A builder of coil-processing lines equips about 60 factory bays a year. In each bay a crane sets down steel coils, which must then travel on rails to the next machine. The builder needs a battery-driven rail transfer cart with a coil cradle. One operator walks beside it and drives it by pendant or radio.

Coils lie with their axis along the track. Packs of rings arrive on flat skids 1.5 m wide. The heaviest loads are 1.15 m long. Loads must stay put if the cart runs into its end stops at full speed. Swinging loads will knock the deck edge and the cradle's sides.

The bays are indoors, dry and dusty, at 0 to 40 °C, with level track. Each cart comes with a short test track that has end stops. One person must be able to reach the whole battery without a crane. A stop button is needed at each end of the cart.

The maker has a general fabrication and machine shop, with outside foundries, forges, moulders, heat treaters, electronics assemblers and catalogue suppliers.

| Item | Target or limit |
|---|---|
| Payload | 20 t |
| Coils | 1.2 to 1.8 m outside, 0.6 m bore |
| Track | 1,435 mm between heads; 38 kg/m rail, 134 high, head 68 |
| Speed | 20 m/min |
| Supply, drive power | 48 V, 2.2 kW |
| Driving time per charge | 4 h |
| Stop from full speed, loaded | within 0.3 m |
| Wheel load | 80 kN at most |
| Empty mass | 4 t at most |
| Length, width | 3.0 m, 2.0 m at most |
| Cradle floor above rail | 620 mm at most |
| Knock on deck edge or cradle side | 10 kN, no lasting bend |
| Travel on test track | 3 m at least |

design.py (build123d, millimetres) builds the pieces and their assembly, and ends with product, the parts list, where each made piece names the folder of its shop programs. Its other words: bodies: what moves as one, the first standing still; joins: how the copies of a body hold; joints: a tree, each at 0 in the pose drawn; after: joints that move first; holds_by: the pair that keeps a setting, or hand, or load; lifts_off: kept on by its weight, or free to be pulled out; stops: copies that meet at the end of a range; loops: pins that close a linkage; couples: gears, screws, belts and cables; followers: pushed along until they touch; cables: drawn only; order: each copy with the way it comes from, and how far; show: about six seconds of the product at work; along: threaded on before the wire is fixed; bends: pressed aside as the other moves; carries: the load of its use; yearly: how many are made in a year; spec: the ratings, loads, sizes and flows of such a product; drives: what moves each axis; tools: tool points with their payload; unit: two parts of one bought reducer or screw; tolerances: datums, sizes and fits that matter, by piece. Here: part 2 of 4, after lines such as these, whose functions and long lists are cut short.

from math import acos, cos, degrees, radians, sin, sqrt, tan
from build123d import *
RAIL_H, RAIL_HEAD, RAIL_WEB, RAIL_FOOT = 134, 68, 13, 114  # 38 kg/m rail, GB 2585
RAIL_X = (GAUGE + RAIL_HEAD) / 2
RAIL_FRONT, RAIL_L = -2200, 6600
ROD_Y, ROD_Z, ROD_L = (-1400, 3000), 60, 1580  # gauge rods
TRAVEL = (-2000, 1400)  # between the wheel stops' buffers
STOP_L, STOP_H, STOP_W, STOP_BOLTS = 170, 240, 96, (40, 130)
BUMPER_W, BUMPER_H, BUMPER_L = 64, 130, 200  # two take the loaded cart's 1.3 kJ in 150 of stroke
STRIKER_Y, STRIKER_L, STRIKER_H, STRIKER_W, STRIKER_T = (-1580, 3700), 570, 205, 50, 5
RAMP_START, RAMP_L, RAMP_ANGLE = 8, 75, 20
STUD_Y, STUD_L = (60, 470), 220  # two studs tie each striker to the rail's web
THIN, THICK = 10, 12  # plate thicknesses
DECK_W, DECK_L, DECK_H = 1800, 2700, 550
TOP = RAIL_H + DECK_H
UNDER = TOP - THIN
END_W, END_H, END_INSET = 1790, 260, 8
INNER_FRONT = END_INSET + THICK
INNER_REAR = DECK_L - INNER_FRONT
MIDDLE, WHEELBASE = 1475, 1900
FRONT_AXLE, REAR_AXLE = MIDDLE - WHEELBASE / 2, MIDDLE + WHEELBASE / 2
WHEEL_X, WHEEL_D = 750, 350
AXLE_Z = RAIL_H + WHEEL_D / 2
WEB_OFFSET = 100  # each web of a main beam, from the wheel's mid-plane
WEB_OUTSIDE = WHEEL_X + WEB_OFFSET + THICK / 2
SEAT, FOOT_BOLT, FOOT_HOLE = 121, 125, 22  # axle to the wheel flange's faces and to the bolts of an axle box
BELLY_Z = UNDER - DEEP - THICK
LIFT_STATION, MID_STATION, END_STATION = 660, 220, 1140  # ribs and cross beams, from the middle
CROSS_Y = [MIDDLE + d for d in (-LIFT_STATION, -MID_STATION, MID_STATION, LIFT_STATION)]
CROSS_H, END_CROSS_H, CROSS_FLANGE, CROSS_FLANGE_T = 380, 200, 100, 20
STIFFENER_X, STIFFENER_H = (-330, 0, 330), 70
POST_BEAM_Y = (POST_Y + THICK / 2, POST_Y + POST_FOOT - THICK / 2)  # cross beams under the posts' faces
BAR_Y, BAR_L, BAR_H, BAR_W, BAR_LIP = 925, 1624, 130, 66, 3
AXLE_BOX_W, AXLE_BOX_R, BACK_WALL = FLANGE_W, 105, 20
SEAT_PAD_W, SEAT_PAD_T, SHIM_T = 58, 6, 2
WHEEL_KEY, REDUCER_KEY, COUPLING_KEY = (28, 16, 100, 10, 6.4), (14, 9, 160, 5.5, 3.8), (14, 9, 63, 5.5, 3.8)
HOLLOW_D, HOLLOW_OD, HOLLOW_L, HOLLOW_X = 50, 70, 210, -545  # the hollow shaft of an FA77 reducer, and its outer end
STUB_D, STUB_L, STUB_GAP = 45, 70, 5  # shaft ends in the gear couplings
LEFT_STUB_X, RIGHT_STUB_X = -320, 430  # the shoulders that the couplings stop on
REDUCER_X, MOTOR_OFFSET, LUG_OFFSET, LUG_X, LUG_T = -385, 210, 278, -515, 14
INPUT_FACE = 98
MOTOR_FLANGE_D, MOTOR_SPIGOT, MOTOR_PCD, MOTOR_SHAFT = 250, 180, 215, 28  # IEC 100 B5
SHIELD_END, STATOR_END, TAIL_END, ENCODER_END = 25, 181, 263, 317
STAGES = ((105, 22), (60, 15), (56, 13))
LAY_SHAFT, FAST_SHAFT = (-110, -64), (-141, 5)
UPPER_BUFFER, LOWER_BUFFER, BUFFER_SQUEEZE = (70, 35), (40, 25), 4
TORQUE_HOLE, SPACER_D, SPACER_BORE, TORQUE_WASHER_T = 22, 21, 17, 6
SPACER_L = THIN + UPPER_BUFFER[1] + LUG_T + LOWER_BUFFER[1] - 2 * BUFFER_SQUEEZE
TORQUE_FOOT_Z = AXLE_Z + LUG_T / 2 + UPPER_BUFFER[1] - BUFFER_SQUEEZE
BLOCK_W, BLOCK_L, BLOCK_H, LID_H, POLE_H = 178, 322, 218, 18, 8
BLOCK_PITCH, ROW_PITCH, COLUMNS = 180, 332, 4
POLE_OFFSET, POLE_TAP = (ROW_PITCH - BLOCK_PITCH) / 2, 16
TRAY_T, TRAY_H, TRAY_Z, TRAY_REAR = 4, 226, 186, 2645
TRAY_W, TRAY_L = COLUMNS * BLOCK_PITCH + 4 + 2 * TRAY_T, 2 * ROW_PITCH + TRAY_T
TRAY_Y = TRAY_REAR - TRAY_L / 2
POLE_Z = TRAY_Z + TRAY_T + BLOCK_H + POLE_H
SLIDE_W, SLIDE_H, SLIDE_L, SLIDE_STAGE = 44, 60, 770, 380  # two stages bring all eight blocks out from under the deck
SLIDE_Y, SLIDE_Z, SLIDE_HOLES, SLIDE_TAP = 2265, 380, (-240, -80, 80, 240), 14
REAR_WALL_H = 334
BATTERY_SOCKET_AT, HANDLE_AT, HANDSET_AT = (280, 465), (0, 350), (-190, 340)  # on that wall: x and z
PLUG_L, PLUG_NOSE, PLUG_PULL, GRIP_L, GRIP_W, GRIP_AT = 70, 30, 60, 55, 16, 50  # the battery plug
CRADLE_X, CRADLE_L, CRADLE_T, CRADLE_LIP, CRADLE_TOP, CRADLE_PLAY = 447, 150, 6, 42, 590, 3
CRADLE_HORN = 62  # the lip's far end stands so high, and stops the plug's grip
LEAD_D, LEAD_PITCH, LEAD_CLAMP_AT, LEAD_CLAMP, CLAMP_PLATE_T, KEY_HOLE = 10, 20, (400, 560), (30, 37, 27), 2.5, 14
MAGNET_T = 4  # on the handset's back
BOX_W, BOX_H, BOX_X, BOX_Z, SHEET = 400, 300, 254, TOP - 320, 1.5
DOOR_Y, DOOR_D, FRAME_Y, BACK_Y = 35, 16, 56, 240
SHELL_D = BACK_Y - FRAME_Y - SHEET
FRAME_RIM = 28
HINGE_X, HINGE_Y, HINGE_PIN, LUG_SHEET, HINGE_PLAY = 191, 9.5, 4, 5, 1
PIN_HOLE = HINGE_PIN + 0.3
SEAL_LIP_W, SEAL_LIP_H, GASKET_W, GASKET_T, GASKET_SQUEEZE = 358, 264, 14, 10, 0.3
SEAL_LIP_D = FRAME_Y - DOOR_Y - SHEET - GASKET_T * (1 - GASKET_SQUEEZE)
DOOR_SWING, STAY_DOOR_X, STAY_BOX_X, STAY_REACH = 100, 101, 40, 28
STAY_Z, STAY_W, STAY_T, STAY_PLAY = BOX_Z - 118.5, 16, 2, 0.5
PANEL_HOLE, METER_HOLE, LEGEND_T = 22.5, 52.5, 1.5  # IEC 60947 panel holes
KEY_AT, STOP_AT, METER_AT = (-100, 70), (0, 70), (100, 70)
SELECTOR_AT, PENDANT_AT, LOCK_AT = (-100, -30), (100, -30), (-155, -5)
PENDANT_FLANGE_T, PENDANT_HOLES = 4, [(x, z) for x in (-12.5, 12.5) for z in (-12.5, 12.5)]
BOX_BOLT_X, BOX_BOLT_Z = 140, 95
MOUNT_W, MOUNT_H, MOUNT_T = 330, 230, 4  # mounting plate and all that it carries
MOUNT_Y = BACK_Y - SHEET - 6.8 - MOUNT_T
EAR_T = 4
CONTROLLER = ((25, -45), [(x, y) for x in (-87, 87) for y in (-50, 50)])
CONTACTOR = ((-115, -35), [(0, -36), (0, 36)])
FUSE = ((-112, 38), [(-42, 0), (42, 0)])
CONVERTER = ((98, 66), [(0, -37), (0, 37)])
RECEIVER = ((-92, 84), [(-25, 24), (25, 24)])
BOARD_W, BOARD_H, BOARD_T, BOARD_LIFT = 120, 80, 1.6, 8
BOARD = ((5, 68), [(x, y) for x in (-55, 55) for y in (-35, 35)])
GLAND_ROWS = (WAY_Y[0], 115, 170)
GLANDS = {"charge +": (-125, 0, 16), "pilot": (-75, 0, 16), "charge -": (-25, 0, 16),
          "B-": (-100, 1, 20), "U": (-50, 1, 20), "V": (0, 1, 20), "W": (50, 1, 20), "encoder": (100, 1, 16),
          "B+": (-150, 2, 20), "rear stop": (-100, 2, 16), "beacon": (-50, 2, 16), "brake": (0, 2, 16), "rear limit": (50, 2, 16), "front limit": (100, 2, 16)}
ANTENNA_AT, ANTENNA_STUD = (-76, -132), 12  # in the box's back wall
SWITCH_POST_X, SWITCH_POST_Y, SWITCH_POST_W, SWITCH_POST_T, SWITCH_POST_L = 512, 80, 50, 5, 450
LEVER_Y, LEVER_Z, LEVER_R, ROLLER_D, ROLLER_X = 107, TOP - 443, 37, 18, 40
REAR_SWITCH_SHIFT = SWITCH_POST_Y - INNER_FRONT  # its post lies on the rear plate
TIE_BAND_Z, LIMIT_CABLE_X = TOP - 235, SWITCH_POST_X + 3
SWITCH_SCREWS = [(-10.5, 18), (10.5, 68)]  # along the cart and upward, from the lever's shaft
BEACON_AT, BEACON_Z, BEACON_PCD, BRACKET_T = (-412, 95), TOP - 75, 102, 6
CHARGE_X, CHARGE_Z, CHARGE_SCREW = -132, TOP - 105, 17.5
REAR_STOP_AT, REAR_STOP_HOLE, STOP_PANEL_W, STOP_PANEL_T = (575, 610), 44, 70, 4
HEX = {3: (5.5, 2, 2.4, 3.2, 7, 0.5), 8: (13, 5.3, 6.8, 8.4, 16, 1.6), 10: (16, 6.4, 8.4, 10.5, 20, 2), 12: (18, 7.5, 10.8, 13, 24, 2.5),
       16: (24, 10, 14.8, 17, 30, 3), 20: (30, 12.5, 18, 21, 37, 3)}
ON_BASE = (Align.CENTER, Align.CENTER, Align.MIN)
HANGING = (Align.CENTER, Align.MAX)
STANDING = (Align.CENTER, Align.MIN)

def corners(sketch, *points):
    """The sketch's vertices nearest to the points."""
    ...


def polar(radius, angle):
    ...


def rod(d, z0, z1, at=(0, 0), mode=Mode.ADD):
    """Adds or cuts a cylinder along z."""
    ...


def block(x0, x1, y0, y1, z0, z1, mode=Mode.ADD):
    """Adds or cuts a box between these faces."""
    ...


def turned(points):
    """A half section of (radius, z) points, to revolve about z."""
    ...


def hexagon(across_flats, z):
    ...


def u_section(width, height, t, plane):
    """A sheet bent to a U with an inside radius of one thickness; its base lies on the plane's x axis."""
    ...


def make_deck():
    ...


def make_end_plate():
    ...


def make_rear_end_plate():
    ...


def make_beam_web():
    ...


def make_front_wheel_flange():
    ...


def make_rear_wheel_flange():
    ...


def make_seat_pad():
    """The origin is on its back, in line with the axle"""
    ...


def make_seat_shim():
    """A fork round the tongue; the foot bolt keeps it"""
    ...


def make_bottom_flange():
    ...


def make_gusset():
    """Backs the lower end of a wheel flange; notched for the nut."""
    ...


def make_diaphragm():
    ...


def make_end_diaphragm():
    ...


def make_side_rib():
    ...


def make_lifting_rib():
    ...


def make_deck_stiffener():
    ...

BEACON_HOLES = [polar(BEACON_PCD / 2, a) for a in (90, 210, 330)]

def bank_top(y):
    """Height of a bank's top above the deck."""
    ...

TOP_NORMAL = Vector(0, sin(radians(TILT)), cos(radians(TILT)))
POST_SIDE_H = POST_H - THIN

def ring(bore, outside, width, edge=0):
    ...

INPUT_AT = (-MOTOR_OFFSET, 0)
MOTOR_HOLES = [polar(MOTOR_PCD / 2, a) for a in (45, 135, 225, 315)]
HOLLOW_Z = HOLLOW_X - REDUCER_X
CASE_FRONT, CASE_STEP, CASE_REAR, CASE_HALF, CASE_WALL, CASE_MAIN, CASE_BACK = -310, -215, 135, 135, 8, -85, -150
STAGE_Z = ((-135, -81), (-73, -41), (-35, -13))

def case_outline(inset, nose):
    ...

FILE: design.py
def make_reducer_case():
    lug_z = LUG_X - REDUCER_X
    with BuildPart() as case:
        extrude(case_outline(0, True), amount=CASE_MAIN)
        extrude(case_outline(0, False), amount=CASE_BACK)
        extrude(Pos(0, 0, -70) * case_outline(-3, True), amount=6)  # the joint of the case's halves
        for y, reach in ((-118, 36), (-80, 36), (-48, 36), (118, 22)):  # ribs behind the lug
            with BuildSketch(Plane.XZ.offset(-y)):
                Polygon((CASE_STEP, CASE_BACK), (CASE_STEP, CASE_MAIN), (CASE_STEP - reach, CASE_MAIN), (CASE_STEP - 10, CASE_BACK), align=None)
            extrude(amount=5, both=True)
        block(-LUG_OFFSET - 24, CASE_STEP, -LUG_T / 2, LUG_T / 2, lug_z - 22, CASE_MAIN)
        rod(130, HOLLOW_Z + 2, HOLLOW_Z + HOLLOW_L - 2)
        rod(226, 0, 12, INPUT_AT)
        rod(196, 12, 23, INPUT_AT)
        rod(150, 23, INPUT_FACE, INPUT_AT)
        rod(MOTOR_FLANGE_D, INPUT_FACE - 18, INPUT_FACE, INPUT_AT)
        with BuildSketch(Plane.XY.offset(23)):  # ribs of the motor adapter
            with Locations(INPUT_AT):
                for angle in (0, 60, 120):
                    Rectangle(194, 8, rotation=angle)
        extrude(amount=INPUT_FACE - 23)
        for angle in range(30, 360, 60):  # the adapter's screws
            x, y = polar(87, angle)
            extrude(Pos(x - MOTOR_OFFSET, y) * hexagon(13, 23), amount=6)
        with BuildSketch(Plane((CASE_FRONT, 20, -18), z_dir=(-1, 0, 0))):  # oil level plug
            Circle(9)
            RegularPolygon(4, 6, mode=Mode.SUBTRACT)
        extrude(amount=3)
        extrude(Pos(0, 0, -CASE_WALL) * case_outline(CASE_WALL, True), amount=CASE_MAIN + 2 * CASE_WALL, mode=Mode.SUBTRACT)
        extrude(Pos(0, 0, -CASE_WALL) * case_outline(CASE_WALL, False), amount=CASE_BACK + 2 * CASE_WALL, mode=Mode.SUBTRACT)
        rod(HOLLOW_OD + 0.1, HOLLOW_Z, HOLLOW_Z + HOLLOW_L, mode=Mode.SUBTRACT)
        for at in (LAY_SHAFT, FAST_SHAFT):
            rod(20.1, CASE_BACK + 1.8, -1.8, at, Mode.SUBTRACT)
        rod(20.1, -CASE_WALL, 20, INPUT_AT, Mode.SUBTRACT)
        rod(45.1, 19.9, INPUT_FACE, INPUT_AT, Mode.SUBTRACT)
        rod(MOTOR_SPIGOT + 0.05, INPUT_FACE - 5, INPUT_FACE, INPUT_AT, Mode.SUBTRACT)
        for x, y in MOTOR_HOLES:
            rod(12, INPUT_FACE - 18, INPUT_FACE, (x - MOTOR_OFFSET, y), Mode.SUBTRACT)  # M12
        with Locations(Location((-LUG_OFFSET, 0, lug_z), (90, 0, 0))):
            Cylinder(TORQUE_HOLE / 2, LUG_T, mode=Mode.SUBTRACT)
    return case.part


def make_reducer_hollow_shaft():
    """With the last wheel; gears are drawn at their pitch circles"""
    with BuildPart() as hollow:
        rod(HOLLOW_OD, HOLLOW_Z, HOLLOW_Z + HOLLOW_L)
        rod(85, CASE_BACK + CASE_WALL + 0.1, -CASE_WALL - 0.1)
        rod(2 * STAGES[0][0], *STAGE_Z[0])
        rod(HOLLOW_D, HOLLOW_Z, HOLLOW_Z + HOLLOW_L, mode=Mode.SUBTRACT)
        block(-REDUCER_KEY[0] / 2, REDUCER_KEY[0] / 2, 0, HOLLOW_D / 2 + REDUCER_KEY[4], HOLLOW_Z, HOLLOW_Z + HOLLOW_L, Mode.SUBTRACT)
    return hollow.part


def pinion_shaft(stage):
    with BuildPart() as part:
        rod(20, CASE_BACK + 2, -2)
        rod(26, CASE_BACK + CASE_WALL + 0.1, -CASE_WALL - 0.1)
        rod(2 * STAGES[stage][1] - 0.5, *STAGE_Z[stage])
        rod(2 * STAGES[stage + 1][0], *STAGE_Z[stage + 1])
    return part.part


def make_reducer_lay_shaft():
    return pinion_shaft(0)


def make_reducer_fast_shaft():
    return pinion_shaft(1)


def make_reducer_input_shaft():
    with BuildPart() as part:
        rod(2 * STAGES[2][1] - 0.5, STAGE_Z[2][0], -CASE_WALL - 0.1)
        rod(20, -CASE_WALL - 0.1, 20)
        rod(45, 20, INPUT_FACE - 6)
        rod(MOTOR_SHAFT, INPUT_FACE - 62, INPUT_FACE, mode=Mode.SUBTRACT)
        block(-4, 4, 0, MOTOR_SHAFT / 2 + 3.3, INPUT_FACE - 62, INPUT_FACE, Mode.SUBTRACT)
    return part.part


# Motor pieces: the origin is in the flange's face, z points to the tail, y up.
def make_motor_flange():
    with BuildPart() as flange:
        revolve(turned([(15.05, -4), (MOTOR_SPIGOT / 2, -4), (MOTOR_SPIGOT / 2, 0), (MOTOR_FLANGE_D / 2, 0),
                        (MOTOR_FLANGE_D / 2, 12), (MOTOR_FLANGE_D / 2 - 2, 14), (88, 14), (85, SHIELD_END),
                        (15.05, SHIELD_END)]), axis=Axis.Z)
        with Locations(*MOTOR_HOLES):
            Hole(7)
    return flange.part


def make_motor_stator():
    with BuildPart() as stator:
        with BuildSketch(Plane.XY.offset(SHIELD_END)):
            Circle(75)
            with PolarLocations(77, 32):  # cooling ribs
                Rectangle(12, 7)
            Circle(40.5, mode=Mode.SUBTRACT)
        extrude(amount=STATOR_END - SHIELD_END)
    return stator.part


TERMINAL_BOX_H, TERMINAL_BOX_HALF = 135, 42
PHASE_Z = (201, 226, 251)  # glands in the terminal box's lid
BRAKE_GLAND, ENCODER_GLAND = (-20, 105), (46, 0, ENCODER_END - 14)


def make_motor_brake():
    """The tail: spring-applied brake in its housing, with the terminal box on top."""
    with BuildPart() as tail:
        with BuildSketch(Plane.XY.offset(STATOR_END)) as outline:
            RegularPolygon(75, 8, major_radius=False, rotation=22.5)
            fillet(outline.vertices(), 15)
        extrude(amount=TAIL_END - STATOR_END)
        with BuildSketch(Plane.XY.offset(STATOR_END + 7)):
            with Locations((0, 60)):
                RectangleRounded(2 * TERMINAL_BOX_HALF, TERMINAL_BOX_H - 60, 5, align=STANDING)
        extrude(amount=TAIL_END - STATOR_END - 7)
        with Locations(*[Location((0, TERMINAL_BOX_H, z), (-90, 0, 0)) for z in PHASE_Z]):
            Cylinder(10, 12, align=ON_BASE)
        with Locations(Location((-75, 25, TAIL_END - 15), (0, -90, 0))):  # hand release screw
            Cylinder(6, 5, align=ON_BASE)
        rod(14, TAIL_END, TAIL_END + 10, BRAKE_GLAND)
        rod(25.1, STATOR_END, TAIL_END, mode=Mode.SUBTRACT)
    return tail.part


def make_motor_encoder():
    with BuildPart() as encoder:
        revolve(turned([(6.1, TAIL_END), (38, TAIL_END), (38, TAIL_END + 14), (33, TAIL_END + 14), (33, TAIL_END + 20),
                        (36, TAIL_END + 20), (36, ENCODER_END - 2), (34, ENCODER_END), (0, ENCODER_END),
                        (0, TAIL_END + 32), (6.1, TAIL_END + 32)]), axis=Axis.Z)
        with Locations(Location(ENCODER_GLAND, (0, -90, 0))):
            Cylinder(7, 14, align=ON_BASE)
    return encoder.part


def make_motor_rotor():
    with BuildPart() as rotor:
        rod(MOTOR_SHAFT, -60, 0)
        block(-4, 4, 0, MOTOR_SHAFT / 2 + 3, -55, -8)  # key 8 x 7
        rod(30, -4, SHIELD_END + 1)
        rod(40, SHIELD_END + 0.1, STATOR_END - 0.1)
        rod(80, SHIELD_END + 25, STATOR_END - 25)
        rod(25, STATOR_END - 1, TAIL_END - 1)
        rod(12, TAIL_END - 1, TAIL_END + 30)
    return rotor.part


def make_buffer(d, height):
    """Drawn at its free height, so that it reaches into the lug by its preload."""
    return ring(TORQUE_HOLE, d, height, 2)


def make_torque_spacer():
    return ring(SPACER_BORE, SPACER_D, SPACER_L)


def make_torque_washer():
    return ring(SPACER_BORE, LOWER_BUFFER[0], TORQUE_WASHER_T)


# ================================================================ battery
TRAY_HOLES = [(SLIDE_Y - TRAY_Y + y, SLIDE_Z - TRAY_Z) for y in SLIDE_HOLES]


def make_battery_tray():
    with BuildPart() as tray:
        extrude(u_section(TRAY_W, TRAY_H, TRAY_T, Plane.XZ), amount=TRAY_L / 2, both=True)
        with Locations(*[Location((0, y, z), (0, 90, 0)) for y, z in TRAY_HOLES]):
            Hole(4.5)
    return tray.part


def end_panel(width, depth, t):
    """The plate that closes a U of this outside size; its origin is in the U's base."""
    with BuildSketch() as outline:
        with Locations((0, t)):
            Rectangle(width - 2 * t, depth - t, align=STANDING)
        fillet(outline.vertices().group_by(Axis.Y)[0], t + 0.2)
    return outline.sketch


def make_tray_wall():
    with BuildPart() as wall:
        extrude(end_panel(TRAY_W, TRAY_H, TRAY_T), amount=TRAY_T / 2, both=True)
    return wall.part


def make_tray_rear_wall():
    with BuildPart() as wall:
        with BuildSketch() as outline:
            add(end_panel(TRAY_W, REAR_WALL_H, TRAY_T))
            fillet(outline.vertices().group_by(Axis.Y)[-1], 15)
        extrude(amount=TRAY_T / 2, both=True)
    return wall.part


def make_tray_handle():
    span, reach = 160, 45
    with BuildPart() as handle:
        with BuildLine(Plane.XZ) as path:
            FilletPolyline((-span / 2, 0), (-span / 2, reach), (span / 2, reach), (span / 2, 0), radius=18)
        with BuildSketch():
            with Locations((-span / 2, 0)):
                Circle(6)
        sweep(path=path.line)
    return handle.part


# Slide pieces: the origin is in the middle of the slide, z points from the cart to the tray, x to the rear.
# Balls, cages and the lock's pawl are not drawn
def runner_section(play):
    half, face = SLIDE_H / 2, SLIDE_W / 2
    side = [(half - 16 + play, face), (half - 16 + play, face - 6 + play), (half - 10 + play, face - 6 + play), (half - 10 + play, face - 16 - play)]
    with BuildSketch(Plane.YZ) as section:
        Polygon(*side, *[(-y, z) for y, z in side[::-1]], align=None)
    return section.sketch


def make_slide_middle():
    with BuildPart() as middle:
        Box(SLIDE_L, SLIDE_H, SLIDE_W - 4)
        for section in (runner_section(0.1), mirror(runner_section(0.1), about=Plane.XY, mode=Mode.PRIVATE)):
            extrude(section, amount=SLIDE_L / 2, both=True, mode=Mode.SUBTRACT)
        with BuildSketch():  # the runners' stop pins end its travel
            SlotCenterToCenter(SLIDE_STAGE, 10.2)
        extrude(amount=SLIDE_W / 2, both=True, mode=Mode.SUBTRACT)
    return middle.part


def make_slide_runner():
    with BuildPart() as runner:
        extrude(runner_section(0), amount=SLIDE_L / 2, both=True)
        rod(10, 1, SLIDE_W / 2 - 15, (-SLIDE_STAGE / 2, 0))
        with Locations(*[(x, 0, SLIDE_W / 2) for x in SLIDE_HOLES]):
            Hole(4, SLIDE_TAP)  # M8
    return runner.part


def make_slide_locking_runner():
    with BuildPart() as runner:
        add(make_slide_runner())
        block(SLIDE_L / 2, SLIDE_L / 2 + 35, -10, 10, SLIDE_W / 2 - 14, SLIDE_W / 2 - 8)  # release lever
    return runner.part


def make_battery_block():
    with BuildPart() as battery:
        Box(BLOCK_W - 4, BLOCK_L - 4, BLOCK_H, align=ON_BASE)
        chamfer(battery.edges().group_by(Axis.Z)[0], 4)
        block(-BLOCK_W / 2, BLOCK_W / 2, -BLOCK_L / 2, BLOCK_L / 2, BLOCK_H - LID_H, BLOCK_H)
        for y in (-105, 0, 105):
            rod(22, BLOCK_H, BLOCK_H + 5, (50, y))  # valve
        for y in (-POLE_OFFSET, POLE_OFFSET):
            rod(20, BLOCK_H, BLOCK_H + POLE_H, (0, y))
            rod(8, BLOCK_H + POLE_H - POLE_TAP, BLOCK_H + POLE_H, (0, y), Mode.SUBTRACT)  # M8
    return battery.part


def pole_screw(x=0):
    rod(8, -12, 0, (x, 0))
    extrude(Pos(x, 0) * hexagon(13, 6), amount=6)


def make_block_link():
    """Insulated link with its two captive pole screws."""
    with BuildPart() as link:
        with BuildSketch():
            SlotCenterToCenter(BLOCK_PITCH, 26)
        extrude(amount=6)
        for x in (-BLOCK_PITCH / 2, BLOCK_PITCH / 2):
            pole_screw(x)
    return link.part


def make_battery_terminal():
    """Cable lug with its captive pole screw; the barrel points to +y."""
    with BuildPart() as lug:
        rod(26, 0, 6)
        pole_screw()
        block(-8, 8, 10, 40, 0, 14)
    return lug.part


def make_fused_terminal():
    """The same lug under a pole fuse."""
    with BuildPart() as lug:
        add(make_battery_terminal())
        block(-11, 11, -11, 11, 6, 24)
    return lug.part


def make_grommet(hole, plate, wall):
    r, half = hole / 2, plate / 2
    with BuildPart() as grommet:
        revolve(turned([(r - wall, -half - 3), (r + 2, -half - 3), (r + 2, -half), (r, -half), (r, half), (r + 2, half),
                        (r + 2, half + 3), (r - wall, half + 3)]), axis=Axis.Z)
    return grommet.part


# ================================================================ control box
BOX_BOLTS = [(sx * BOX_BOLT_X, sy * BOX_BOLT_Z) for sx in (-1, 1) for sy in (-1, 1)]
SHELL_HOLES = [*[(p, 9) for p in BOX_BOLTS], (ANTENNA_AT, 8.5)]


def make_box_shell():
    """Back and sides; z points to the door."""
    with BuildPart() as shell:
        extrude(u_section(BOX_W, SHELL_D, SHEET, Plane.XZ), amount=BOX_H / 2, both=True)
        for at, d in SHELL_HOLES:
            with Locations(at):
                Hole(d / 2)
    return shell.part


def make_box_floor():
    with BuildPart() as floor:
        extrude(end_panel(BOX_W, SHELL_D, SHEET), amount=SHEET / 2, both=True)
        with Locations((0, 40)):  # drain and vent
            Hole(2.5)
    return floor.part


def make_box_roof():
    with BuildPart() as roof:
        extrude(end_panel(BOX_W, SHELL_D, SHEET), amount=SHEET / 2, both=True)
        for x, row, size in GLANDS.values():
            with Locations((x, BACK_Y - GLAND_ROWS[row])):
                Hole(size / 2 + 0.25)
    return roof.part


def make_box_frame():
    with BuildPart() as frame:
        with BuildSketch():
            RectangleRounded(BOX_W, BOX_H, 1)
            RectangleRounded(BOX_W - 2 * FRAME_RIM, BOX_H - 2 * FRAME_RIM, 5, mode=Mode.SUBTRACT)
        extrude(amount=SHEET / 2, both=True)
    return frame.part


def make_seal_lip():
    """Half of the rim round the frame's opening that the gasket closes on"""
    with BuildPart() as lip:
        extrude(u_section(SEAL_LIP_W, SEAL_LIP_H / 2, SHEET, Plane.XZ), amount=SEAL_LIP_D / 2, both=True)
    return lip.part


def make_hinge_lug():
    """Swan neck: the door's rim swings in behind the eye"""
    root = FRAME_Y - DOOR_Y - HINGE_Y
    with BuildPart() as lug:
        with BuildSketch() as outline:
            Polygon((0, -5), (0, 5), (-14, 5), (-14, root), (-34, root), (-34, 5), (-24, -5), align=None)
            Circle(6.5)
            fillet(corners(outline, (-14, 5)), 2)
            Circle(PIN_HOLE / 2, mode=Mode.SUBTRACT)
        extrude(amount=LUG_SHEET / 2, both=True)
    return lug.part


def make_stay_lug():
    with BuildPart() as lug:
        with BuildSketch() as outline:
            Polygon((-20, -STAY_REACH), (20, -STAY_REACH), (STAY_W / 2, STAY_W / 2), (-STAY_W / 2, STAY_W / 2), align=None)
            fillet(outline.vertices().group_by(Axis.Y)[-1], 5)
            Circle(PIN_HOLE / 2, mode=Mode.SUBTRACT)
        extrude(amount=LUG_SHEET / 2, both=True)
    return lug.part


HINGE = (BOX_X + HINGE_X, DOOR_Y + HINGE_Y)
STAY_ON_DOOR = Vector(BOX_X + STAY_DOOR_X, DOOR_Y + SHEET + STAY_REACH, STAY_Z)
STAY_IN_BOX = Vector(BOX_X + STAY_BOX_X, FRAME_Y + SHEET + STAY_REACH, STAY_Z)


def stay_span(swing):
    """Between the stay's two pins, with the door so far open."""
    return (Vector(HINGE) + (STAY_ON_DOOR - Vector(HINGE)).rotate(Axis.Z, swing) - STAY_IN_BOX).length


def make_door_stay():
    near, far = stay_span(0) - 10, stay_span(DOOR_SWING)
    with BuildPart() as stay:
        with BuildSketch():
            with Locations((far / 2, 0)):
                SlotCenterToCenter(far, STAY_W)
            Circle(PIN_HOLE / 2, mode=Mode.SUBTRACT)
            with Locations(((near + far + HINGE_PIN - PIN_HOLE) / 2, 0)):
                SlotCenterToCenter(far - near, PIN_HOLE, mode=Mode.SUBTRACT)
        extrude(amount=STAY_T / 2, both=True)
    return stay.part


DOOR_HOLES = [*[(p, PANEL_HOLE) for p in (KEY_AT, STOP_AT, SELECTOR_AT, PENDANT_AT, LOCK_AT)], (METER_AT, METER_HOLE),
              *[((PENDANT_AT[0] + x, PENDANT_AT[1] + z), 3.4) for x, z in PENDANT_HOLES]]


def make_box_door():
    """z points into the box, so y points down."""
    with BuildPart() as door:
        extrude(u_section(BOX_W, DOOR_D, SHEET, Plane.XZ), amount=BOX_H / 2 - 2 * SHEET, both=True)
        extrude(u_section(BOX_H, DOOR_D, SHEET, Plane.YZ), amount=BOX_W / 2 - 2 * SHEET, both=True)
        for (x, z), d in DOOR_HOLES:
            with Locations((x, -z)):
                Hole(d / 2)
        with Locations(Location((HINGE_X, 0, HINGE_Y), (90, 0, 0))):
            Hole(PIN_HOLE / 2)
    return door.part


def make_door_gasket():
    with BuildPart() as gasket:
        with BuildSketch():
            RectangleRounded(SEAL_LIP_W - SHEET + GASKET_W, SEAL_LIP_H - SHEET + GASKET_W, 12)
            RectangleRounded(SEAL_LIP_W - SHEET - GASKET_W, SEAL_LIP_H - SHEET - GASKET_W, 2, mode=Mode.SUBTRACT)
        extrude(amount=GASKET_T)
    return gasket.part


PIN_GRIP = SHEET + HINGE_PLAY + LUG_SHEET + 0.2


def make_clevis_pin():
    with BuildPart() as pin:
        rod(7, 0, 1.2)
        rod(HINGE_PIN, -PIN_GRIP, 0)
        rod(3.2, -PIN_GRIP - 0.65, -PIN_GRIP)
        rod(HINGE_PIN, -PIN_GRIP - 2, -PIN_GRIP - 0.65)
    return pin.part


def make_e_clip():
    with BuildPart() as clip:
        add(ring(3.2, 7, 0.6))
        block(0, 4, -1.35, 1.35, 0, 0.6, Mode.SUBTRACT)
    return clip.part


def spots(unit):
    (x, y), holes = unit
    return [(x + dx, y + dy) for dx, dy in holes]


UNIT_SCREWS = [p for unit in (CONTROLLER, CONTACTOR, FUSE, CONVERTER, RECEIVER) for p in spots(unit)]


def make_mounting_plate():
    with BuildPart() as plate:
        with BuildSketch():
            RectangleRounded(MOUNT_W, MOUNT_H, 5)
            with Locations(*BOX_BOLTS):
                Circle(4.5, mode=Mode.SUBTRACT)
        extrude(amount=MOUNT_T / 2, both=True)
        with Locations(*UNIT_SCREWS):
            Hole(2)  # M4
        with Locations(*spots(BOARD)):
            Hole(1.5)  # M3
    return plate.part


def make_relay_board():
    with BuildPart() as board:
        with BuildSketch():
            Rectangle(BOARD_W, BOARD_H)
            with Locations(*BOARD[1]):
                Circle(1.6, mode=Mode.SUBTRACT)
        extrude(amount=BOARD_T)
    return board.part


def make_board_standoff():
    with BuildPart() as standoff:
        extrude(hexagon(5.5, 0), amount=BOARD_LIFT)
        rod(3, -5, 0)
        rod(3, 2, BOARD_LIFT, mode=Mode.SUBTRACT)
    return standoff.part


STUD_H = 10
# each unit: its body, and its terminals as (x, y, diameter)
CONTROLLER_BODY = (158, 116, 55), {"B+": (-60, 42, 14), "B-": (-30, 42, 14), "U": (0, 42, 14), "V": (30, 42, 14), "W": (60, 42, 14),
                                   "command": (-15, -35, 18), "encoder": (45, -35, 18), "key": (68, -10, 10)}
CONTACTOR_BODY = (54, 56, 62), {"in": (-14, 12, 14), "out": (14, 12, 14), "coil": (0, -18, 10)}
FUSE_BODY = (70, 42, 28), {"in": (-25, 0, 14), "drive": (25, -11, 14), "charge": (0, 12, 10), "control": (25, 12, 8)}
CONVERTER_BODY = (52, 60, 30), {"24 V": (-14, -18, 10), "meter": (14, -18, 10), "48 V": (-14, 18, 10), "enable": (14, 18, 10)}
RECEIVER_BODY = (62, 34, 32), {"antenna": (-18, 0, 8), "relays": (18, 0, 12)}


def switchgear(unit, base, body, studs, at=(0, 0)):
    """A bought unit on the mounting plate: a base with its screw holes, a body, and terminals."""
    with BuildPart() as part:
        with BuildSketch():
            with Locations(at):
                RectangleRounded(*base, 3)
            with Locations(*unit[1]):
                Circle(2.25, mode=Mode.SUBTRACT)
        extrude(amount=EAR_T)
        with BuildSketch():
            RectangleRounded(*body[:2], 3)
        extrude(amount=body[2])
        for x, y, d in studs.values():
            rod(d, body[2], body[2] + STUD_H, (x, y))
    return part.part


def make_motor_controller():
    return switchgear(CONTROLLER, (190, 120), *CONTROLLER_BODY)


def make_main_contactor():
    return switchgear(CONTACTOR, (56, 84), *CONTACTOR_BODY)


def make_fuse_block():
    return switchgear(FUSE, (96, 44), *FUSE_BODY)


def make_dc_converter():
    return switchgear(CONVERTER, (54, 86), *CONVERTER_BODY)


def make_radio_receiver():
    return switchgear(RECEIVER, (64, 52), *RECEIVER_BODY, at=(0, 4))


GLAND_H, GLAND_NECK = 25, 13


def make_cable_gland(size):
    r = size / 2
    with BuildPart() as gland:
        extrude(hexagon(size + 4, 0), amount=5)
        revolve(turned([(0, -GLAND_NECK), (r, -GLAND_NECK), (r, 8), (r + 2, 8), (r + 2, GLAND_H - 4), (r - 1, GLAND_H), (0, GLAND_H)]), axis=Axis.Z)
        Hole(r - 3.5)
    return gland.part


# Door fittings: z = 0 is the face that bears on the panel, z points to the operator.
def make_legend_plate():
    with BuildPart() as legend:
        with BuildSketch():
            with Locations((0, 8)):
                RectangleRounded(30, 48, 3)
            Circle(PANEL_HOLE / 2, mode=Mode.SUBTRACT)
        extrude(amount=LEGEND_T)
        block(-12, 12, 18, 29, LEGEND_T - 0.5, LEGEND_T, Mode.SUBTRACT)
    return legend.part


FITTING_D = 45  # from the door's face to the terminals


def bezel():
    """A one-piece switch's bezel, threaded neck and contact housing."""
    back = -FITTING_D - LEGEND_T
    return turned([(0, back), (10, back), (10, -15), (11, -15), (11, 0), (14.5, 0), (14.5, 8), (12.5, 11), (0, 11)])


def make_stop_button():
    with BuildPart() as button:
        revolve(bezel(), axis=Axis.Z)
        rod(18, 11, 20)
        rod(40, 19, 31)
        fillet(button.edges().sort_by(Axis.Z)[-1], 7)
    return button.part


def make_selector_switch():
    with BuildPart() as selector:
        revolve(bezel(), axis=Axis.Z)
        rod(22, 11, 15)
        with BuildSketch(Plane.XY.offset(15)):
            SlotOverall(30, 7, rotation=60)
        extrude(amount=13)
    return selector.part


def make_key_switch():
    with BuildPart() as switch:
        revolve(bezel(), axis=Axis.Z)
        rod(20, 11, 17)
        block(-1, 1, -4, 4, 2, 17, Mode.SUBTRACT)
    return switch.part


KEY_EYE, KEY_EYE_D, RING_D, RING_WIRE = 35, 5, 20, 1.5
RING_SAG = (KEY_EYE_D - RING_WIRE) / 2 - 0.05  # from the middle of a key's eye to the ring's wire


def make_switch_key():
    with BuildPart() as key:
        block(-1, 1, -4, 4, 2, 22)
        with BuildSketch(Plane.YZ):
            with Locations((0, 30)):
                Circle(11)
            with Locations((0, KEY_EYE)):
                Circle(KEY_EYE_D / 2, mode=Mode.SUBTRACT)
        extrude(amount=1, both=True)
    return key.part


def make_key_ring():
    with BuildPart() as key_ring:
        Torus(RING_D / 2, RING_WIRE / 2)
    return key_ring.part


def make_battery_meter():
    with BuildPart() as meter:
        revolve(turned([(0, -FITTING_D), (26, -FITTING_D), (26, 0), (29, 0), (29, 4), (27, 6), (24.5, 6), (24, 4), (0, 4)]), axis=Axis.Z)
        block(-15, 15, -1, 7, 3.4, 4, Mode.SUBTRACT)  # display
        with Locations((0, 3, 3.4)):
            with GridLocations(2.8, 0, 10, 1):  # its bar of ten lamps
                Box(2, 5, 0.5, align=ON_BASE)
    return meter.part


def make_pendant_socket():
    """With its screw cap on."""
    with BuildPart() as socket:
        with BuildSketch():
            RectangleRounded(33, 33, 5)
            with Locations(*PENDANT_HOLES):
                Circle(1.7, mode=Mode.SUBTRACT)
        extrude(amount=PENDANT_FLANGE_T)
        rod(22, -28, 0)
        rod(24, PENDANT_FLANGE_T, 10)
        with BuildSketch(Plane.XY.offset(10)):
            Circle(14)
            with PolarLocations(15, 10):
                Circle(2.2, mode=Mode.SUBTRACT)
        extrude(amount=14)
        block(-3, 3, -21, -10, 20, 24)  # the cap's tether tab
    return socket.part


CAM_Z, CAM_T, SMALL_WASHER = DOOR_Y - FRAME_Y - SHEET, 4, 0.8


def make_lock_housing():
    with BuildPart() as housing:
        with BuildSketch():
            RectangleRounded(28, 35, 3)
        extrude(amount=5)
        rod(22, CAM_Z + 0.2, 0)
        rod(14.2, 0, 5, mode=Mode.SUBTRACT)
        Hole(5.55)
    return housing.part


def make_lock_insert():
    with BuildPart() as insert:
        rod(14, 0, 4.5)
        rod(11, CAM_Z, 0)
        block(-3.5, 3.5, -3.5, 3.5, CAM_Z - CAM_T + 0.3, CAM_Z)
        block(-1, 1, -4, 4, 1, 4.5, Mode.SUBTRACT)
        rod(4, CAM_Z - CAM_T, CAM_Z + 9, mode=Mode.SUBTRACT)  # M4
    return insert.part


def make_lock_cam():
    """The tongue's wings ride up on the frame and draw the door onto its gasket."""
    wing = [(4, CAM_T), (16, CAM_T - 4.5), (16, -4.5), (4, 0)]
    with BuildPart() as cam:
        with BuildSketch():
            Circle(8)
            Rectangle(28, 8, align=(Align.MAX, Align.CENTER))
            Rectangle(7.1, 7.1, mode=Mode.SUBTRACT)
        extrude(amount=CAM_T)
        with BuildSketch(Plane.YZ.offset(-28)):
            Polygon(*[(-y, z) for y, z in wing], *wing[::-1], align=None)
        extrude(amount=17, dir=(1, 0, 0))
    return cam.part


# ================================================================ fittings, bought
def make_limit_switch_body():
    """The origin is on the lever's shaft in the face that bears on the post; z runs along the shaft, y up."""
    with BuildPart() as switch:
        with BuildSketch():
            with Locations((0, 12)):
                RectangleRounded(28, 62, 3, align=STANDING)
            with Locations(*SWITCH_SCREWS):
                Circle(2.25, mode=Mode.SUBTRACT)
        extrude(amount=24)
        with Locations(Location((0, 74, 12), (-90, 0, 0))):
            Cylinder(9, 16, align=ON_BASE)
    return switch.part


def make_limit_switch_head():
    with BuildPart() as head:
        block(-11, 11, -12, 12, 1, 24)
        rod(14, 24, 28)
        rod(7.1, 8, 28, mode=Mode.SUBTRACT)
        rod(10.1, 8, 12.1, mode=Mode.SUBTRACT)
    return head.part


def make_limit_switch_lever():
    with BuildPart() as lever:
        rod(10, 8.1, 12)
        rod(7, 12, 29)
        rod(15, 28.1, 34)
        with BuildSketch(Plane.XY.offset(30)):
            with Locations((0, (66 - LEVER_R) / 2)):
                SlotCenterToCenter(66 + LEVER_R, 11, rotation=90)
            with Locations((0, 38)):
                SlotCenterToCenter(50, 4, rotation=90, mode=Mode.SUBTRACT)
        extrude(amount=3)
        rod(6, 33, ROLLER_X, (0, -LEVER_R))
        rod(ROLLER_D, ROLLER_X - 4, ROLLER_X + 4, (0, -LEVER_R))
    return lever.part


def make_beacon_base():
    with BuildPart() as base:
        revolve(turned([(0, 0), (58, 0), (58, EAR_T), (45, EAR_T), (45, 40), (41, 40), (41, 44), (41.6, 44), (41, 48), (0, 48)]), axis=Axis.Z)
        with Locations(*[(x, -y) for x, y in BEACON_HOLES]):
            Hole(2.25)
    return base.part


def make_beacon_lens():
    with BuildPart() as lens:
        with BuildSketch(Plane.XZ) as section:
            Polygon((0, 136), (43, 136), (44, 40), (41, 40), (41, 44), (41.6, 44), (41, 48), (40, 133), (0, 133), align=None)
            fillet(corners(section, (43, 136)), 12)
            fillet(corners(section, (40, 133)), 9)
        revolve(axis=Axis.Z)
    return lens.part


SOCKET_W, SOCKET_TOP, SOCKET_L, SOCKET_T = 70, 28, 108, 33
MOUTH = SOCKET_TOP - SOCKET_L


def connector_housing():
    """A two-pole battery connector; its mouth points to -y."""
    with BuildPart() as housing:
        with BuildSketch():
            with Locations((0, SOCKET_TOP)):
                RectangleRounded(SOCKET_W, SOCKET_L, 4, align=HANGING)
            with Locations((-CHARGE_SCREW, 0), (CHARGE_SCREW, 0)):
                Circle(3.3, mode=Mode.SUBTRACT)
        extrude(amount=SOCKET_T)
    return housing.part


def make_charging_socket():
    """With its dust cap and the cap's tab."""
    with BuildPart() as socket:
        add(connector_housing())
        block(-51, -35, -66, -58, 2, 10)
    return socket.part


def make_battery_socket():
    with BuildPart() as socket:
        add(connector_housing())
        block(4.9 - SOCKET_W / 2, SOCKET_W / 2 - 4.9, MOUTH, MOUTH + PLUG_NOSE + 1, 3.9, SOCKET_T - 3.9, Mode.SUBTRACT)
    return socket.part

def make_battery_plug():
    """Pulling it by its grip makes the whole cart dead"""
    with BuildPart() as plug:
        with BuildSketch():
            with Locations((0, MOUTH)):
                RectangleRounded(SOCKET_W, PLUG_L, 4, align=HANGING)
        extrude(amount=SOCKET_T)
        with BuildSketch():  # the grip reaches over the cradle's lip
            with Locations((SOCKET_W / 2 - GRIP_W, MOUTH - GRIP_AT)):
                SlotOverall(28, GRIP_W)
        extrude(amount=-GRIP_L)
        block(5 - SOCKET_W / 2, SOCKET_W / 2 - 5, MOUTH, MOUTH + PLUG_NOSE, 4, SOCKET_T - 4)
        chamfer(plug.edges().group_by(Axis.Y)[-1], 1.5)
    return plug.part


SOCKET_Y = TRAY_REAR - TRAY_T - THIN  # the battery socket's back
CRADLE_Y, CRADLE_Z = POST_BEAM_Y[1] + THICK / 2, BATTERY_SOCKET_AT[1] - SOCKET_W / 2 - CRADLE_PLAY - CRADLE_T
CRADLE_W, CRADLE_H = SOCKET_Y + CRADLE_PLAY + CRADLE_T - CRADLE_Y, CRADLE_TOP - CRADLE_Z
CRADLE_HOLE = (LEAD_CLAMP_AT[1] - CRADLE_Z, LEAD_CLAMP_AT[0] - CRADLE_X)
HORN_AT = BATTERY_SOCKET_AT[0] - MOUTH + GRIP_AT + GRIP_W / 2 + PLUG_PULL - CRADLE_X


def make_plug_cradle():
    """A plate bent to a J. The origin is under its back; x points to the rear, y up"""
    t, w = CRADLE_T, CRADLE_W
    with BuildPart() as cradle:
        with BuildSketch() as section:
            Polygon((0, 0), (w, 0), (w, CRADLE_HORN), (w - t, CRADLE_HORN), (w - t, t), (t, t), (t, CRADLE_H), (0, CRADLE_H), align=None)
            fillet(corners(section, (0, 0), (w, 0)), 2 * t)
            fillet(corners(section, (t, t), (w - t, t)), t)
        extrude(amount=CRADLE_L / 2, both=True)
        block(w - t, w, CRADLE_LIP, CRADLE_HORN, -CRADLE_L / 2, HORN_AT, Mode.SUBTRACT)
        with Locations(Location((0, *CRADLE_HOLE), (0, 90, 0))):
            Hole(3)  # M6
    return cradle.part


def clamp_slab(height):
    with BuildPart() as slab:
        with BuildSketch():
            RectangleRounded(*LEAD_CLAMP[:2], 2)
            Circle(3.3, mode=Mode.SUBTRACT)
        extrude(amount=height)
    return slab.part


def make_lead_clamp():
    """Its two halves are drawn as one piece, shut on the leads"""
    with BuildPart() as clamp:
        add(clamp_slab(LEAD_CLAMP[2]))
        with Locations(*[Location((0, side * LEAD_PITCH / 2, LEAD_CLAMP[2] / 2), (0, 90, 0)) for side in (-1, 1)]):
            Hole(LEAD_D / 2)
    return clamp.part


def make_clamp_plate():
    return clamp_slab(CLAMP_PLATE_T)


def make_radio_handset():
    """Stop button at the top, then start, forward and back, and the speed knob"""
    with BuildPart() as handset:
        with BuildSketch():
            RectangleRounded(56, 130, 12)
        extrude(amount=34)
        fillet(handset.edges().group_by(Axis.Z)[-1], 5)
        rod(14, 34, 40, (0, 40))
        rod(30, 40, 50, (0, 40))
        for at in ((0, 8), (-13, -14), (13, -14)):
            rod(16, 34, 38, at)
        rod(20, 34, 46, (0, -42))
    return handset.part


def make_handset_magnet():
    with BuildPart() as magnet:
        rod(32, -MAGNET_T, 0)
    return magnet.part


def make_deck_stud():
    with BuildPart() as stud:
        rod(27, 0, 18)
        fillet(stud.edges().sort_by(Axis.Z)[-1], 10)
        rod(12, -25, 0)
    return stud.part


def make_antenna():
    with BuildPart() as antenna:
        revolve(turned([(0, -ANTENNA_STUD), (4, -ANTENNA_STUD), (4, 0), (8, 0), (8, 10), (5, 14), (4, 50), (0, 52)]), axis=Axis.Z)
    return antenna.part


def make_cable_tie():
    """Round a switch post and its cable; the origin is on the angle's heel."""
    w, t = SWITCH_POST_W, SWITCH_POST_T
    cable_at, cable_out = LEVER_Y - SWITCH_POST_Y, SWITCH_POST_X - LIMIT_CABLE_X - 2.7
    with BuildSketch() as held:
        Polygon((0, 0), (cable_at - 2, cable_out), (cable_at + 2, cable_out), (w, 0), (w, t), (t, w), (0, w), align=None)
    with BuildPart() as tie:
        with BuildSketch():
            offset(held.sketch, 1.3)
            add(held.sketch, mode=Mode.SUBTRACT)
        extrude(amount=2.4, both=True)
        block(w + 1, w + 7, -1, 6, -4, 4)  # head
    return tie.part


# ================================================================ track
def rail_section():
    head, web, foot = RAIL_HEAD / 2, RAIL_WEB / 2, RAIL_FOOT / 2
    half = [(foot, 0), (foot, 9), (web, 25), (web, RAIL_H - 37), (head, RAIL_H - 28), (head, RAIL_H)]
    with BuildSketch(Plane.XZ) as section:
        Polygon(*half, *[(-x, z) for x, z in half[::-1]], align=None)
        fillet(corners(section, (head, RAIL_H), (-head, RAIL_H)), 13)
        fillet(corners(section, *[(s * web, z) for s in (-1, 1) for z in (25, RAIL_H - 37)]), 7)
    return section.sketch


STOP_Y = (FRONT_AXLE + TRAVEL[0] - WHEEL_D / 2 - BUMPER_L, REAR_AXLE + TRAVEL[1] + WHEEL_D / 2 + BUMPER_L)
STOP_BOLT_Y = [y + way * offset for y, way in zip(STOP_Y, (-1, 1)) for offset in STOP_BOLTS]
STRIKER_STUD_Y = [[y + way * offset for offset in STUD_Y] for y, way in zip(STRIKER_Y, (-1, 1))]


def make_rail():
    with BuildPart() as rail:
        extrude(rail_section(), amount=RAIL_L, dir=(0, 1, 0))
        with Locations(*[Location((0, y - RAIL_FRONT, ROD_Z), (0, 90, 0)) for y in (*ROD_Y, *STOP_BOLT_Y, *STRIKER_STUD_Y[0], *STRIKER_STUD_Y[1])]):
            Hole(11)
    return rail.part


def make_wheel_stop():
    """Slides on from the rail's end and is bolted through its web; its face, at y = 0, carries the buffer"""
    with BuildPart() as stop:
        with BuildSketch(Plane.YZ):
            Polygon((0, RAIL_H), (STOP_L, RAIL_H), (STOP_L, RAIL_H + 20), (35, RAIL_H + STOP_H), (0, RAIL_H + STOP_H), align=None)
        extrude(amount=BUMPER_W / 2, both=True)
        block(-STOP_W / 2, STOP_W / 2, 0, STOP_L, ROD_Z - 24, RAIL_H + 14)
        extrude(rail_section(), amount=STOP_L, dir=(0, 1, 0), mode=Mode.SUBTRACT)
        with Locations(*[Location((0, y, ROD_Z), (0, 90, 0)) for y in STOP_BOLTS]):
            Hole(11)
    return stop.part


def make_stop_buffer():
    """Bonded to the wheel stop, level with the axles"""
    with BuildPart() as buffer:
        block(-BUMPER_W / 2, BUMPER_W / 2, -BUMPER_L, 0, RAIL_H + STOP_H - BUMPER_H, RAIL_H + STOP_H)
        fillet(buffer.edges().group_by(Axis.Y)[0], 8)
    return buffer.part


STRIKER_BACK = STRIKER_W / 2 + 2 * STRIKER_T  # from the roller's path to the web's outside


def make_limit_striker():
    """A bent angle that stands on the floor, its web toward the rail. The origin is under the roller's path; the ramp points to -y"""
    t, top, half = STRIKER_T, STRIKER_H, STRIKER_W / 2
    setback, down = t * tan(radians(RAMP_ANGLE / 2)), Vector(polar(1, 180 + RAMP_ANGLE))
    knee, inner_knee = Vector(-RAMP_START - 2 * setback, top), Vector(-RAMP_START - setback, top - t)
    with BuildPart() as striker:
        with BuildSketch(Plane.XZ) as section:
            Polygon((half, top), (-STRIKER_BACK, top), (-STRIKER_BACK, 0), (t - STRIKER_BACK, 0), (t - STRIKER_BACK, top - t), (half, top - t), align=None)
            fillet(corners(section, (-STRIKER_BACK, top)), 2 * t)
            fillet(corners(section, (t - STRIKER_BACK, top - t)), t)
        extrude(amount=STRIKER_L, dir=(0, 1, 0))
        with BuildSketch(Plane.YZ) as ramp:
            Polygon((0, top), knee, knee + down * (RAMP_L + 2 * setback), inner_knee + down * (RAMP_L + setback), inner_knee, (0, top - t), align=None)
            fillet(corners(ramp, (knee.X, knee.Y)), 2 * t)
            fillet(corners(ramp, (inner_knee.X, inner_knee.Y)), t)
        extrude(amount=half, both=True)
        with Locations(*[Location((0, y, ROD_Z), (0, 90, 0)) for y in STUD_Y]):
            Hole(11)
    return striker.part


# ================================================================ fasteners
def make_hex_bolt(d, length):
    with BuildPart() as bolt:
        extrude(hexagon(HEX[d][0], 0), amount=HEX[d][1])
        rod(d, -length, 0)
    return bolt.part


def make_nut(d, across_flats=None, height=None):
    with BuildPart() as nut:
        extrude(hexagon(across_flats or HEX[d][0], 0), amount=height or HEX[d][2])
        Hole(d / 2)
    return nut.part


def make_lock_nut(d, height):
    with BuildPart() as nut:
        extrude(hexagon(HEX[d][0], 0), amount=HEX[d][2])
        rod(0.9 * HEX[d][0], 0, height)
        Hole(d / 2)
    return nut.part


def make_washer(d):
    return ring(*HEX[d][3:])


def make_cap_screw(d, length, head, height, socket):
    with BuildPart() as screw:
        rod(head, 0, height)
        rod(d, -length, 0)
        extrude(hexagon(socket, height), amount=-height / 2, mode=Mode.SUBTRACT)
    return screw.part


def make_round_head_screw(d, length, head, height):
    with BuildPart() as screw:
        rod(head, 0, height)
        fillet(screw.edges().sort_by(Axis.Z)[-1], 0.7 * height)
        rod(d, -length, 0)
        extrude(hexagon(0.6 * d, height), amount=-height / 2, mode=Mode.SUBTRACT)
    return screw.part


def make_threaded_rod(length):
    with BuildPart() as bar:
        rod(20, -length, 0)
    return bar.part


# ================================================================ places
RIGHT, LEFT, REAR, FRONT, UP, DOWN = (1, 0, 0), (-1, 0, 0), (0, 1, 0), (0, -1, 0), (0, 0, 1), (0, 0, -1)
SIDES = (-1, 1)


def place(x, y, z, z_dir=UP, x_dir=RIGHT):
    return Plane((x, y, z), x_dir=x_dir, z_dir=z_dir).location


def across(x, y, z, side=1):
    """A plate upright across the cart, its x toward that side."""
    return place(x, y, z, (0, -side, 0), (side, 0, 0))


def along(x, y, z, way=1):
    """A plate upright along the cart, its x toward the rear (1) or the front (-1)."""
    return place(x, y, z, (way, 0, 0), (0, way, 0))


def on_door(at, out=0):
    return across(BOX_X + at[0], DOOR_Y - out, BOX_Z + at[1])


def on_mount(at, out=0):
    return across(BOX_X + at[0], MOUNT_Y - out, BOX_Z + at[1])


def copies(piece, places):
    return [spot * piece for spot in places]


OVER = Rot(180, 0, 0)
# wheels 1 to 4: side, y of the axle, and the way to the cart's middle
WHEELS = [(side, y, inward) for y, inward in ((FRONT_AXLE, 1), (REAR_AXLE, -1)) for side in SIDES]
HUBS = [place(side * WHEEL_X, y, AXLE_Z, (side, 0, 0), UP) for side, y, _ in WHEELS]
# axle boxes 1 to 8, the outer and then the inner one of each wheel: x of its web, y, the way its cover faces, inward
STATIONS = [(side * (WHEEL_X + out * WEB_OFFSET), y, side * out, inward) for side, y, inward in WHEELS for out in (1, -1)]
AXLE_BOXES = [place(x - way * AXLE_BOX_W / 2, y, AXLE_Z, (way, 0, 0), (0, inward, 0) if way * inward > 0 else UP)
              for x, y, way, inward in STATIONS]
THROUGH, BLIND = (2, 4), (1, 3, 5, 6, 7, 8)
COVERS = [box * Pos(0, 0, AXLE_BOX_W) for box in AXLE_BOXES]
# foot bolts, upright and then level: the origin is on the flange's back, z points to the nut
FOOT_SPOTS = [spot for x, y, _, inward in STATIONS
              for spot in (place(x, y - inward * FOOT_BOLT, AXLE_Z + SEAT + THICK, UP),
                           place(x, y + inward * (SEAT + THICK), AXLE_Z - FOOT_BOLT, (0, inward, 0)))]
SEAT_PADS = [spot for box in AXLE_BOXES for spot in (box * place(0, SEAT, AXLE_BOX_W / 2, FRONT), box * place(SEAT, 0, AXLE_BOX_W / 2, LEFT, REAR))]
WEB_X = [x for x, *_ in STATIONS[:4]]
SIDE_RIB_Y = [MIDDLE - END_STATION, FRONT_AXLE, *CROSS_Y[1:3], REAR_AXLE, MIDDLE + END_STATION]
CROSS_BEAMS = [(FRONT_AXLE, END_CROSS_H), *[(y, CROSS_H) for y in CROSS_Y[:3]], (CROSS_Y[3], END_CROSS_H), (REAR_AXLE, END_CROSS_H)]
BAR = place(0, BAR_Y, TOP + bank_top(BAR_Y), TOP_NORMAL)
REDUCER = along(REDUCER_X, FRONT_AXLE, AXLE_Z)
MOTOR = REDUCER * Pos(*INPUT_AT, INPUT_FACE)
TORQUE_Y = FRONT_AXLE - LUG_OFFSET
CROSS_AXLE = place(LEFT_STUB_X + STUB_L + STUB_GAP, FRONT_AXLE, AXLE_Z, RIGHT, UP)
TORQUE_SEAT = place(LUG_X, TORQUE_Y, TORQUE_FOOT_Z + THIN, DOWN)
TORQUE_WASHERS = [TORQUE_SEAT * Pos(0, 0, z) for z in (SPACER_L, -TORQUE_WASHER_T)]
SLIDES = [place(side * (TRAY_W + SLIDE_W) / 2, SLIDE_Y, SLIDE_Z, (-side, 0, 0), REAR) for side in SIDES]
BATTERY_SOCKET = place(BATTERY_SOCKET_AT[0], SOCKET_Y, BATTERY_SOCKET_AT[1], FRONT, UP)
CLAMP = across(LEAD_CLAMP_AT[0], CRADLE_Y + CRADLE_T, LEAD_CLAMP_AT[1], -1)
REAR_STOP = across(REAR_STOP_AT[0], INNER_REAR, REAR_STOP_AT[1], -1)
HANDSET = across(HANDSET_AT[0], TRAY_REAR + MAGNET_T, HANDSET_AT[1], -1)
KEY_RING = on_door(KEY_AT, LEGEND_T + KEY_EYE) * Pos(0, -RING_SAG - RING_D / 2, 0)
ENDS = [Location(), Pos(0, DECK_L, 0) * Rot(0, 0, 180)]  # what the front has, turned about for the rear
SWITCH_ENDS = [ENDS[0], Pos(0, REAR_SWITCH_SHIFT, 0) * ENDS[1]]
SWITCHES = [end * along(SWITCH_POST_X, LEVER_Y, LEVER_Z) for end in SWITCH_ENDS]
DUCT_Y = [*[y for y, _ in CROSS_BEAMS], *POST_BEAM_Y]
WAYS = [(1, 0), (1, 1), (0, 1), (1, 2), (0, 2), (2, 2)]  # the stiffener and the hole of each grommet
BEACON = place(*BEACON_AT, BEACON_Z, DOWN)
CHARGE = across(CHARGE_X, INNER_FRONT + THIN, CHARGE_Z, -1)
STAY_WAY = (STAY_IN_BOX - STAY_ON_DOOR).normalized()
STAY_ENDS = [(STAY_ON_DOOR, 1), (STAY_IN_BOX, -1)]  # the door's lug lies over the stay, the box's under it
PINS = [*[place(*HINGE, BOX_Z + way * BOX_H / 2, (0, 0, way)) for way in (1, -1)],
        *[place(at.X, at.Y, STAY_Z - way * STAY_T / 2, (0, 0, -way)) for at, way in STAY_ENDS]]
ANTENNA = across(BOX_X + ANTENNA_AT[0], BACK_Y, BOX_Z + ANTENNA_AT[1], -1)
STRIKER_X = SWITCH_POST_X + ROLLER_X
STOPS = [place(side * RAIL_X, y, 0, UP, way) for y, way in zip(STOP_Y, (LEFT, RIGHT)) for side in SIDES]
STOP_SPOTS = [place(side * (RAIL_X - STOP_W / 2), y, ROD_Z, (-side, 0, 0), REAR) for side in SIDES for y in STOP_BOLT_Y]
STUD_X = (STRIKER_X + STRIKER_BACK - STRIKER_T + RAIL_X + RAIL_WEB / 2) / 2
STUDS = [(side, y) for side, pair in zip((1, -1), STRIKER_STUD_Y) for y in pair]  # the front striker is on the right


def nut_pair(x, y, t):
    """Two nuts that grip a web."""
    return [place(x + way * t / 2, y, ROD_Z, (way, 0, 0), REAR) for way in SIDES]


ROD_NUTS = [nut for y in ROD_Y for side in SIDES for nut in nut_pair(side * RAIL_X, y, RAIL_WEB)]
STUD_NUTS = [nut for side, y in STUDS for x, t in ((STRIKER_X + STRIKER_BACK - STRIKER_T / 2, STRIKER_T), (RAIL_X, RAIL_WEB))
             for nut in nut_pair(side * x, y, t)[::side]]


def gland_spots(size):
    return [place(BOX_X + x, GLAND_ROWS[row], BOX_Z + BOX_H / 2) for x, row, thread_size in GLANDS.values() if thread_size == size]


def pole(column, row, outer):
    """A block's pole; row -1 is the front one."""
    return (column - (COLUMNS - 1) / 2) * BLOCK_PITCH, TRAY_Y + row * (ROW_PITCH / 2 + (POLE_OFFSET if outer else -POLE_OFFSET))


# The blocks lie in series round the tray, from the right rear one along the front row and back to its neighbour: both ends are at the socket.
TERMINALS = [place(*pole(COLUMNS - 1, 1, True), POLE_Z, UP, REAR), place(*pole(COLUMNS - 2, 1, True), POLE_Z, UP, (1, -1, 0))]
LINKS = [place(pole(k, 1, False)[0], TRAY_Y, POLE_Z, UP, REAR) for k in (0, COLUMNS - 1)]
LINKS += [Pos(BLOCK_PITCH / 2, 0, 0) * place(*pole(k, row, k % 2 == 0), POLE_Z) for row, count in ((-1, COLUMNS - 1), (1, COLUMNS - 2)) for k in range(count)]

if __name__ == "__main__":
    post_mid = POST_SIDE_H / 2
    assembly = Compound(children=[
        *copies(make_rail(), [place(side * RAIL_X, RAIL_FRONT, 0) for side in SIDES]),  # Rail
        *copies(make_threaded_rod(ROD_L), [along(ROD_L / 2, y, ROD_Z) for y in ROD_Y]),  # Gauge rod
        *copies(make_nut(20), ROD_NUTS),  # Gauge rod nut
        *copies(make_wheel_stop(), STOPS),  # Wheel stop
        *copies(make_stop_buffer(), STOPS),  # Stop buffer
        *copies(make_hex_bolt(20, 120), STOP_SPOTS),  # Stop bolt
        *copies(make_nut(20), [spot * Pos(0, 0, -STOP_W) * OVER for spot in STOP_SPOTS]),  # Stop nut
        *copies(make_limit_striker(), [place(side * STRIKER_X, y, 0, UP, (-side, 0, 0)) for side, y in zip((1, -1), STRIKER_Y)]),  # Limit striker
        *copies(make_threaded_rod(STUD_L), [along(side * (STUD_X + STUD_L / 2), y, ROD_Z, side) for side, y in STUDS]),  # Striker stud
        *copies(make_nut(20), STUD_NUTS),  # Striker nut
        place(0, 0, TOP - THIN / 2) * make_deck(),  # Deck-1
        *copies(make_deck_stiffener(), [along(x, DECK_L / 2, UNDER) for x in STIFFENER_X]),  # Deck stiffener
        across(0, END_INSET + THICK / 2, UNDER) * make_end_plate(),  # End plate-1
        across(0, INNER_REAR + THICK / 2, UNDER) * make_rear_end_plate(),  # Rear end plate-1
        *copies(make_beam_web(), [along(x, 0, UNDER) for x in WEB_X]),  # Beam web
        *copies(make_front_wheel_flange(), [along(x, FRONT_AXLE, AXLE_Z) for x in WEB_X]),  # Front wheel flange
        *copies(make_rear_wheel_flange(), [along(x, REAR_AXLE, AXLE_Z, -1) for x in WEB_X]),  # Rear wheel flange
        *copies(make_seat_pad(), SEAT_PADS),  # Seat pad
        *copies(make_seat_shim(), [pad * Pos(0, 0, SEAT_PAD_T + SHIM_T / 2) for pad in SEAT_PADS]),  # Seat shim
        *copies(make_bottom_flange(), [place(0, MIDDLE, BELLY_Z + THICK / 2, UP, (side, 0, 0)) for side in SIDES]),  # Bottom flange
        *copies(make_gusset(), [along(x, y + inward * (SEAT + THICK), BELLY_Z, inward) for x, y, _, inward in STATIONS]),  # Gusset
        *copies(make_diaphragm(), [across(side * WHEEL_X, y, UNDER) for side in SIDES for y in CROSS_Y]),  # Diaphragm
        *copies(make_end_diaphragm(), [across(side * WHEEL_X, MIDDLE + way * END_STATION, UNDER) for side in SIDES for way in SIDES]),  # End diaphragm
        *copies(make_side_rib(), [across(side * WEB_OUTSIDE, y, UNDER, side) for side in SIDES for y in SIDE_RIB_Y]),  # Side rib
        *copies(make_lifting_rib(), [across(side * WEB_OUTSIDE, MIDDLE + way * LIFT_STATION, UNDER, side) for side in SIDES for way in SIDES]),  # Lifting rib
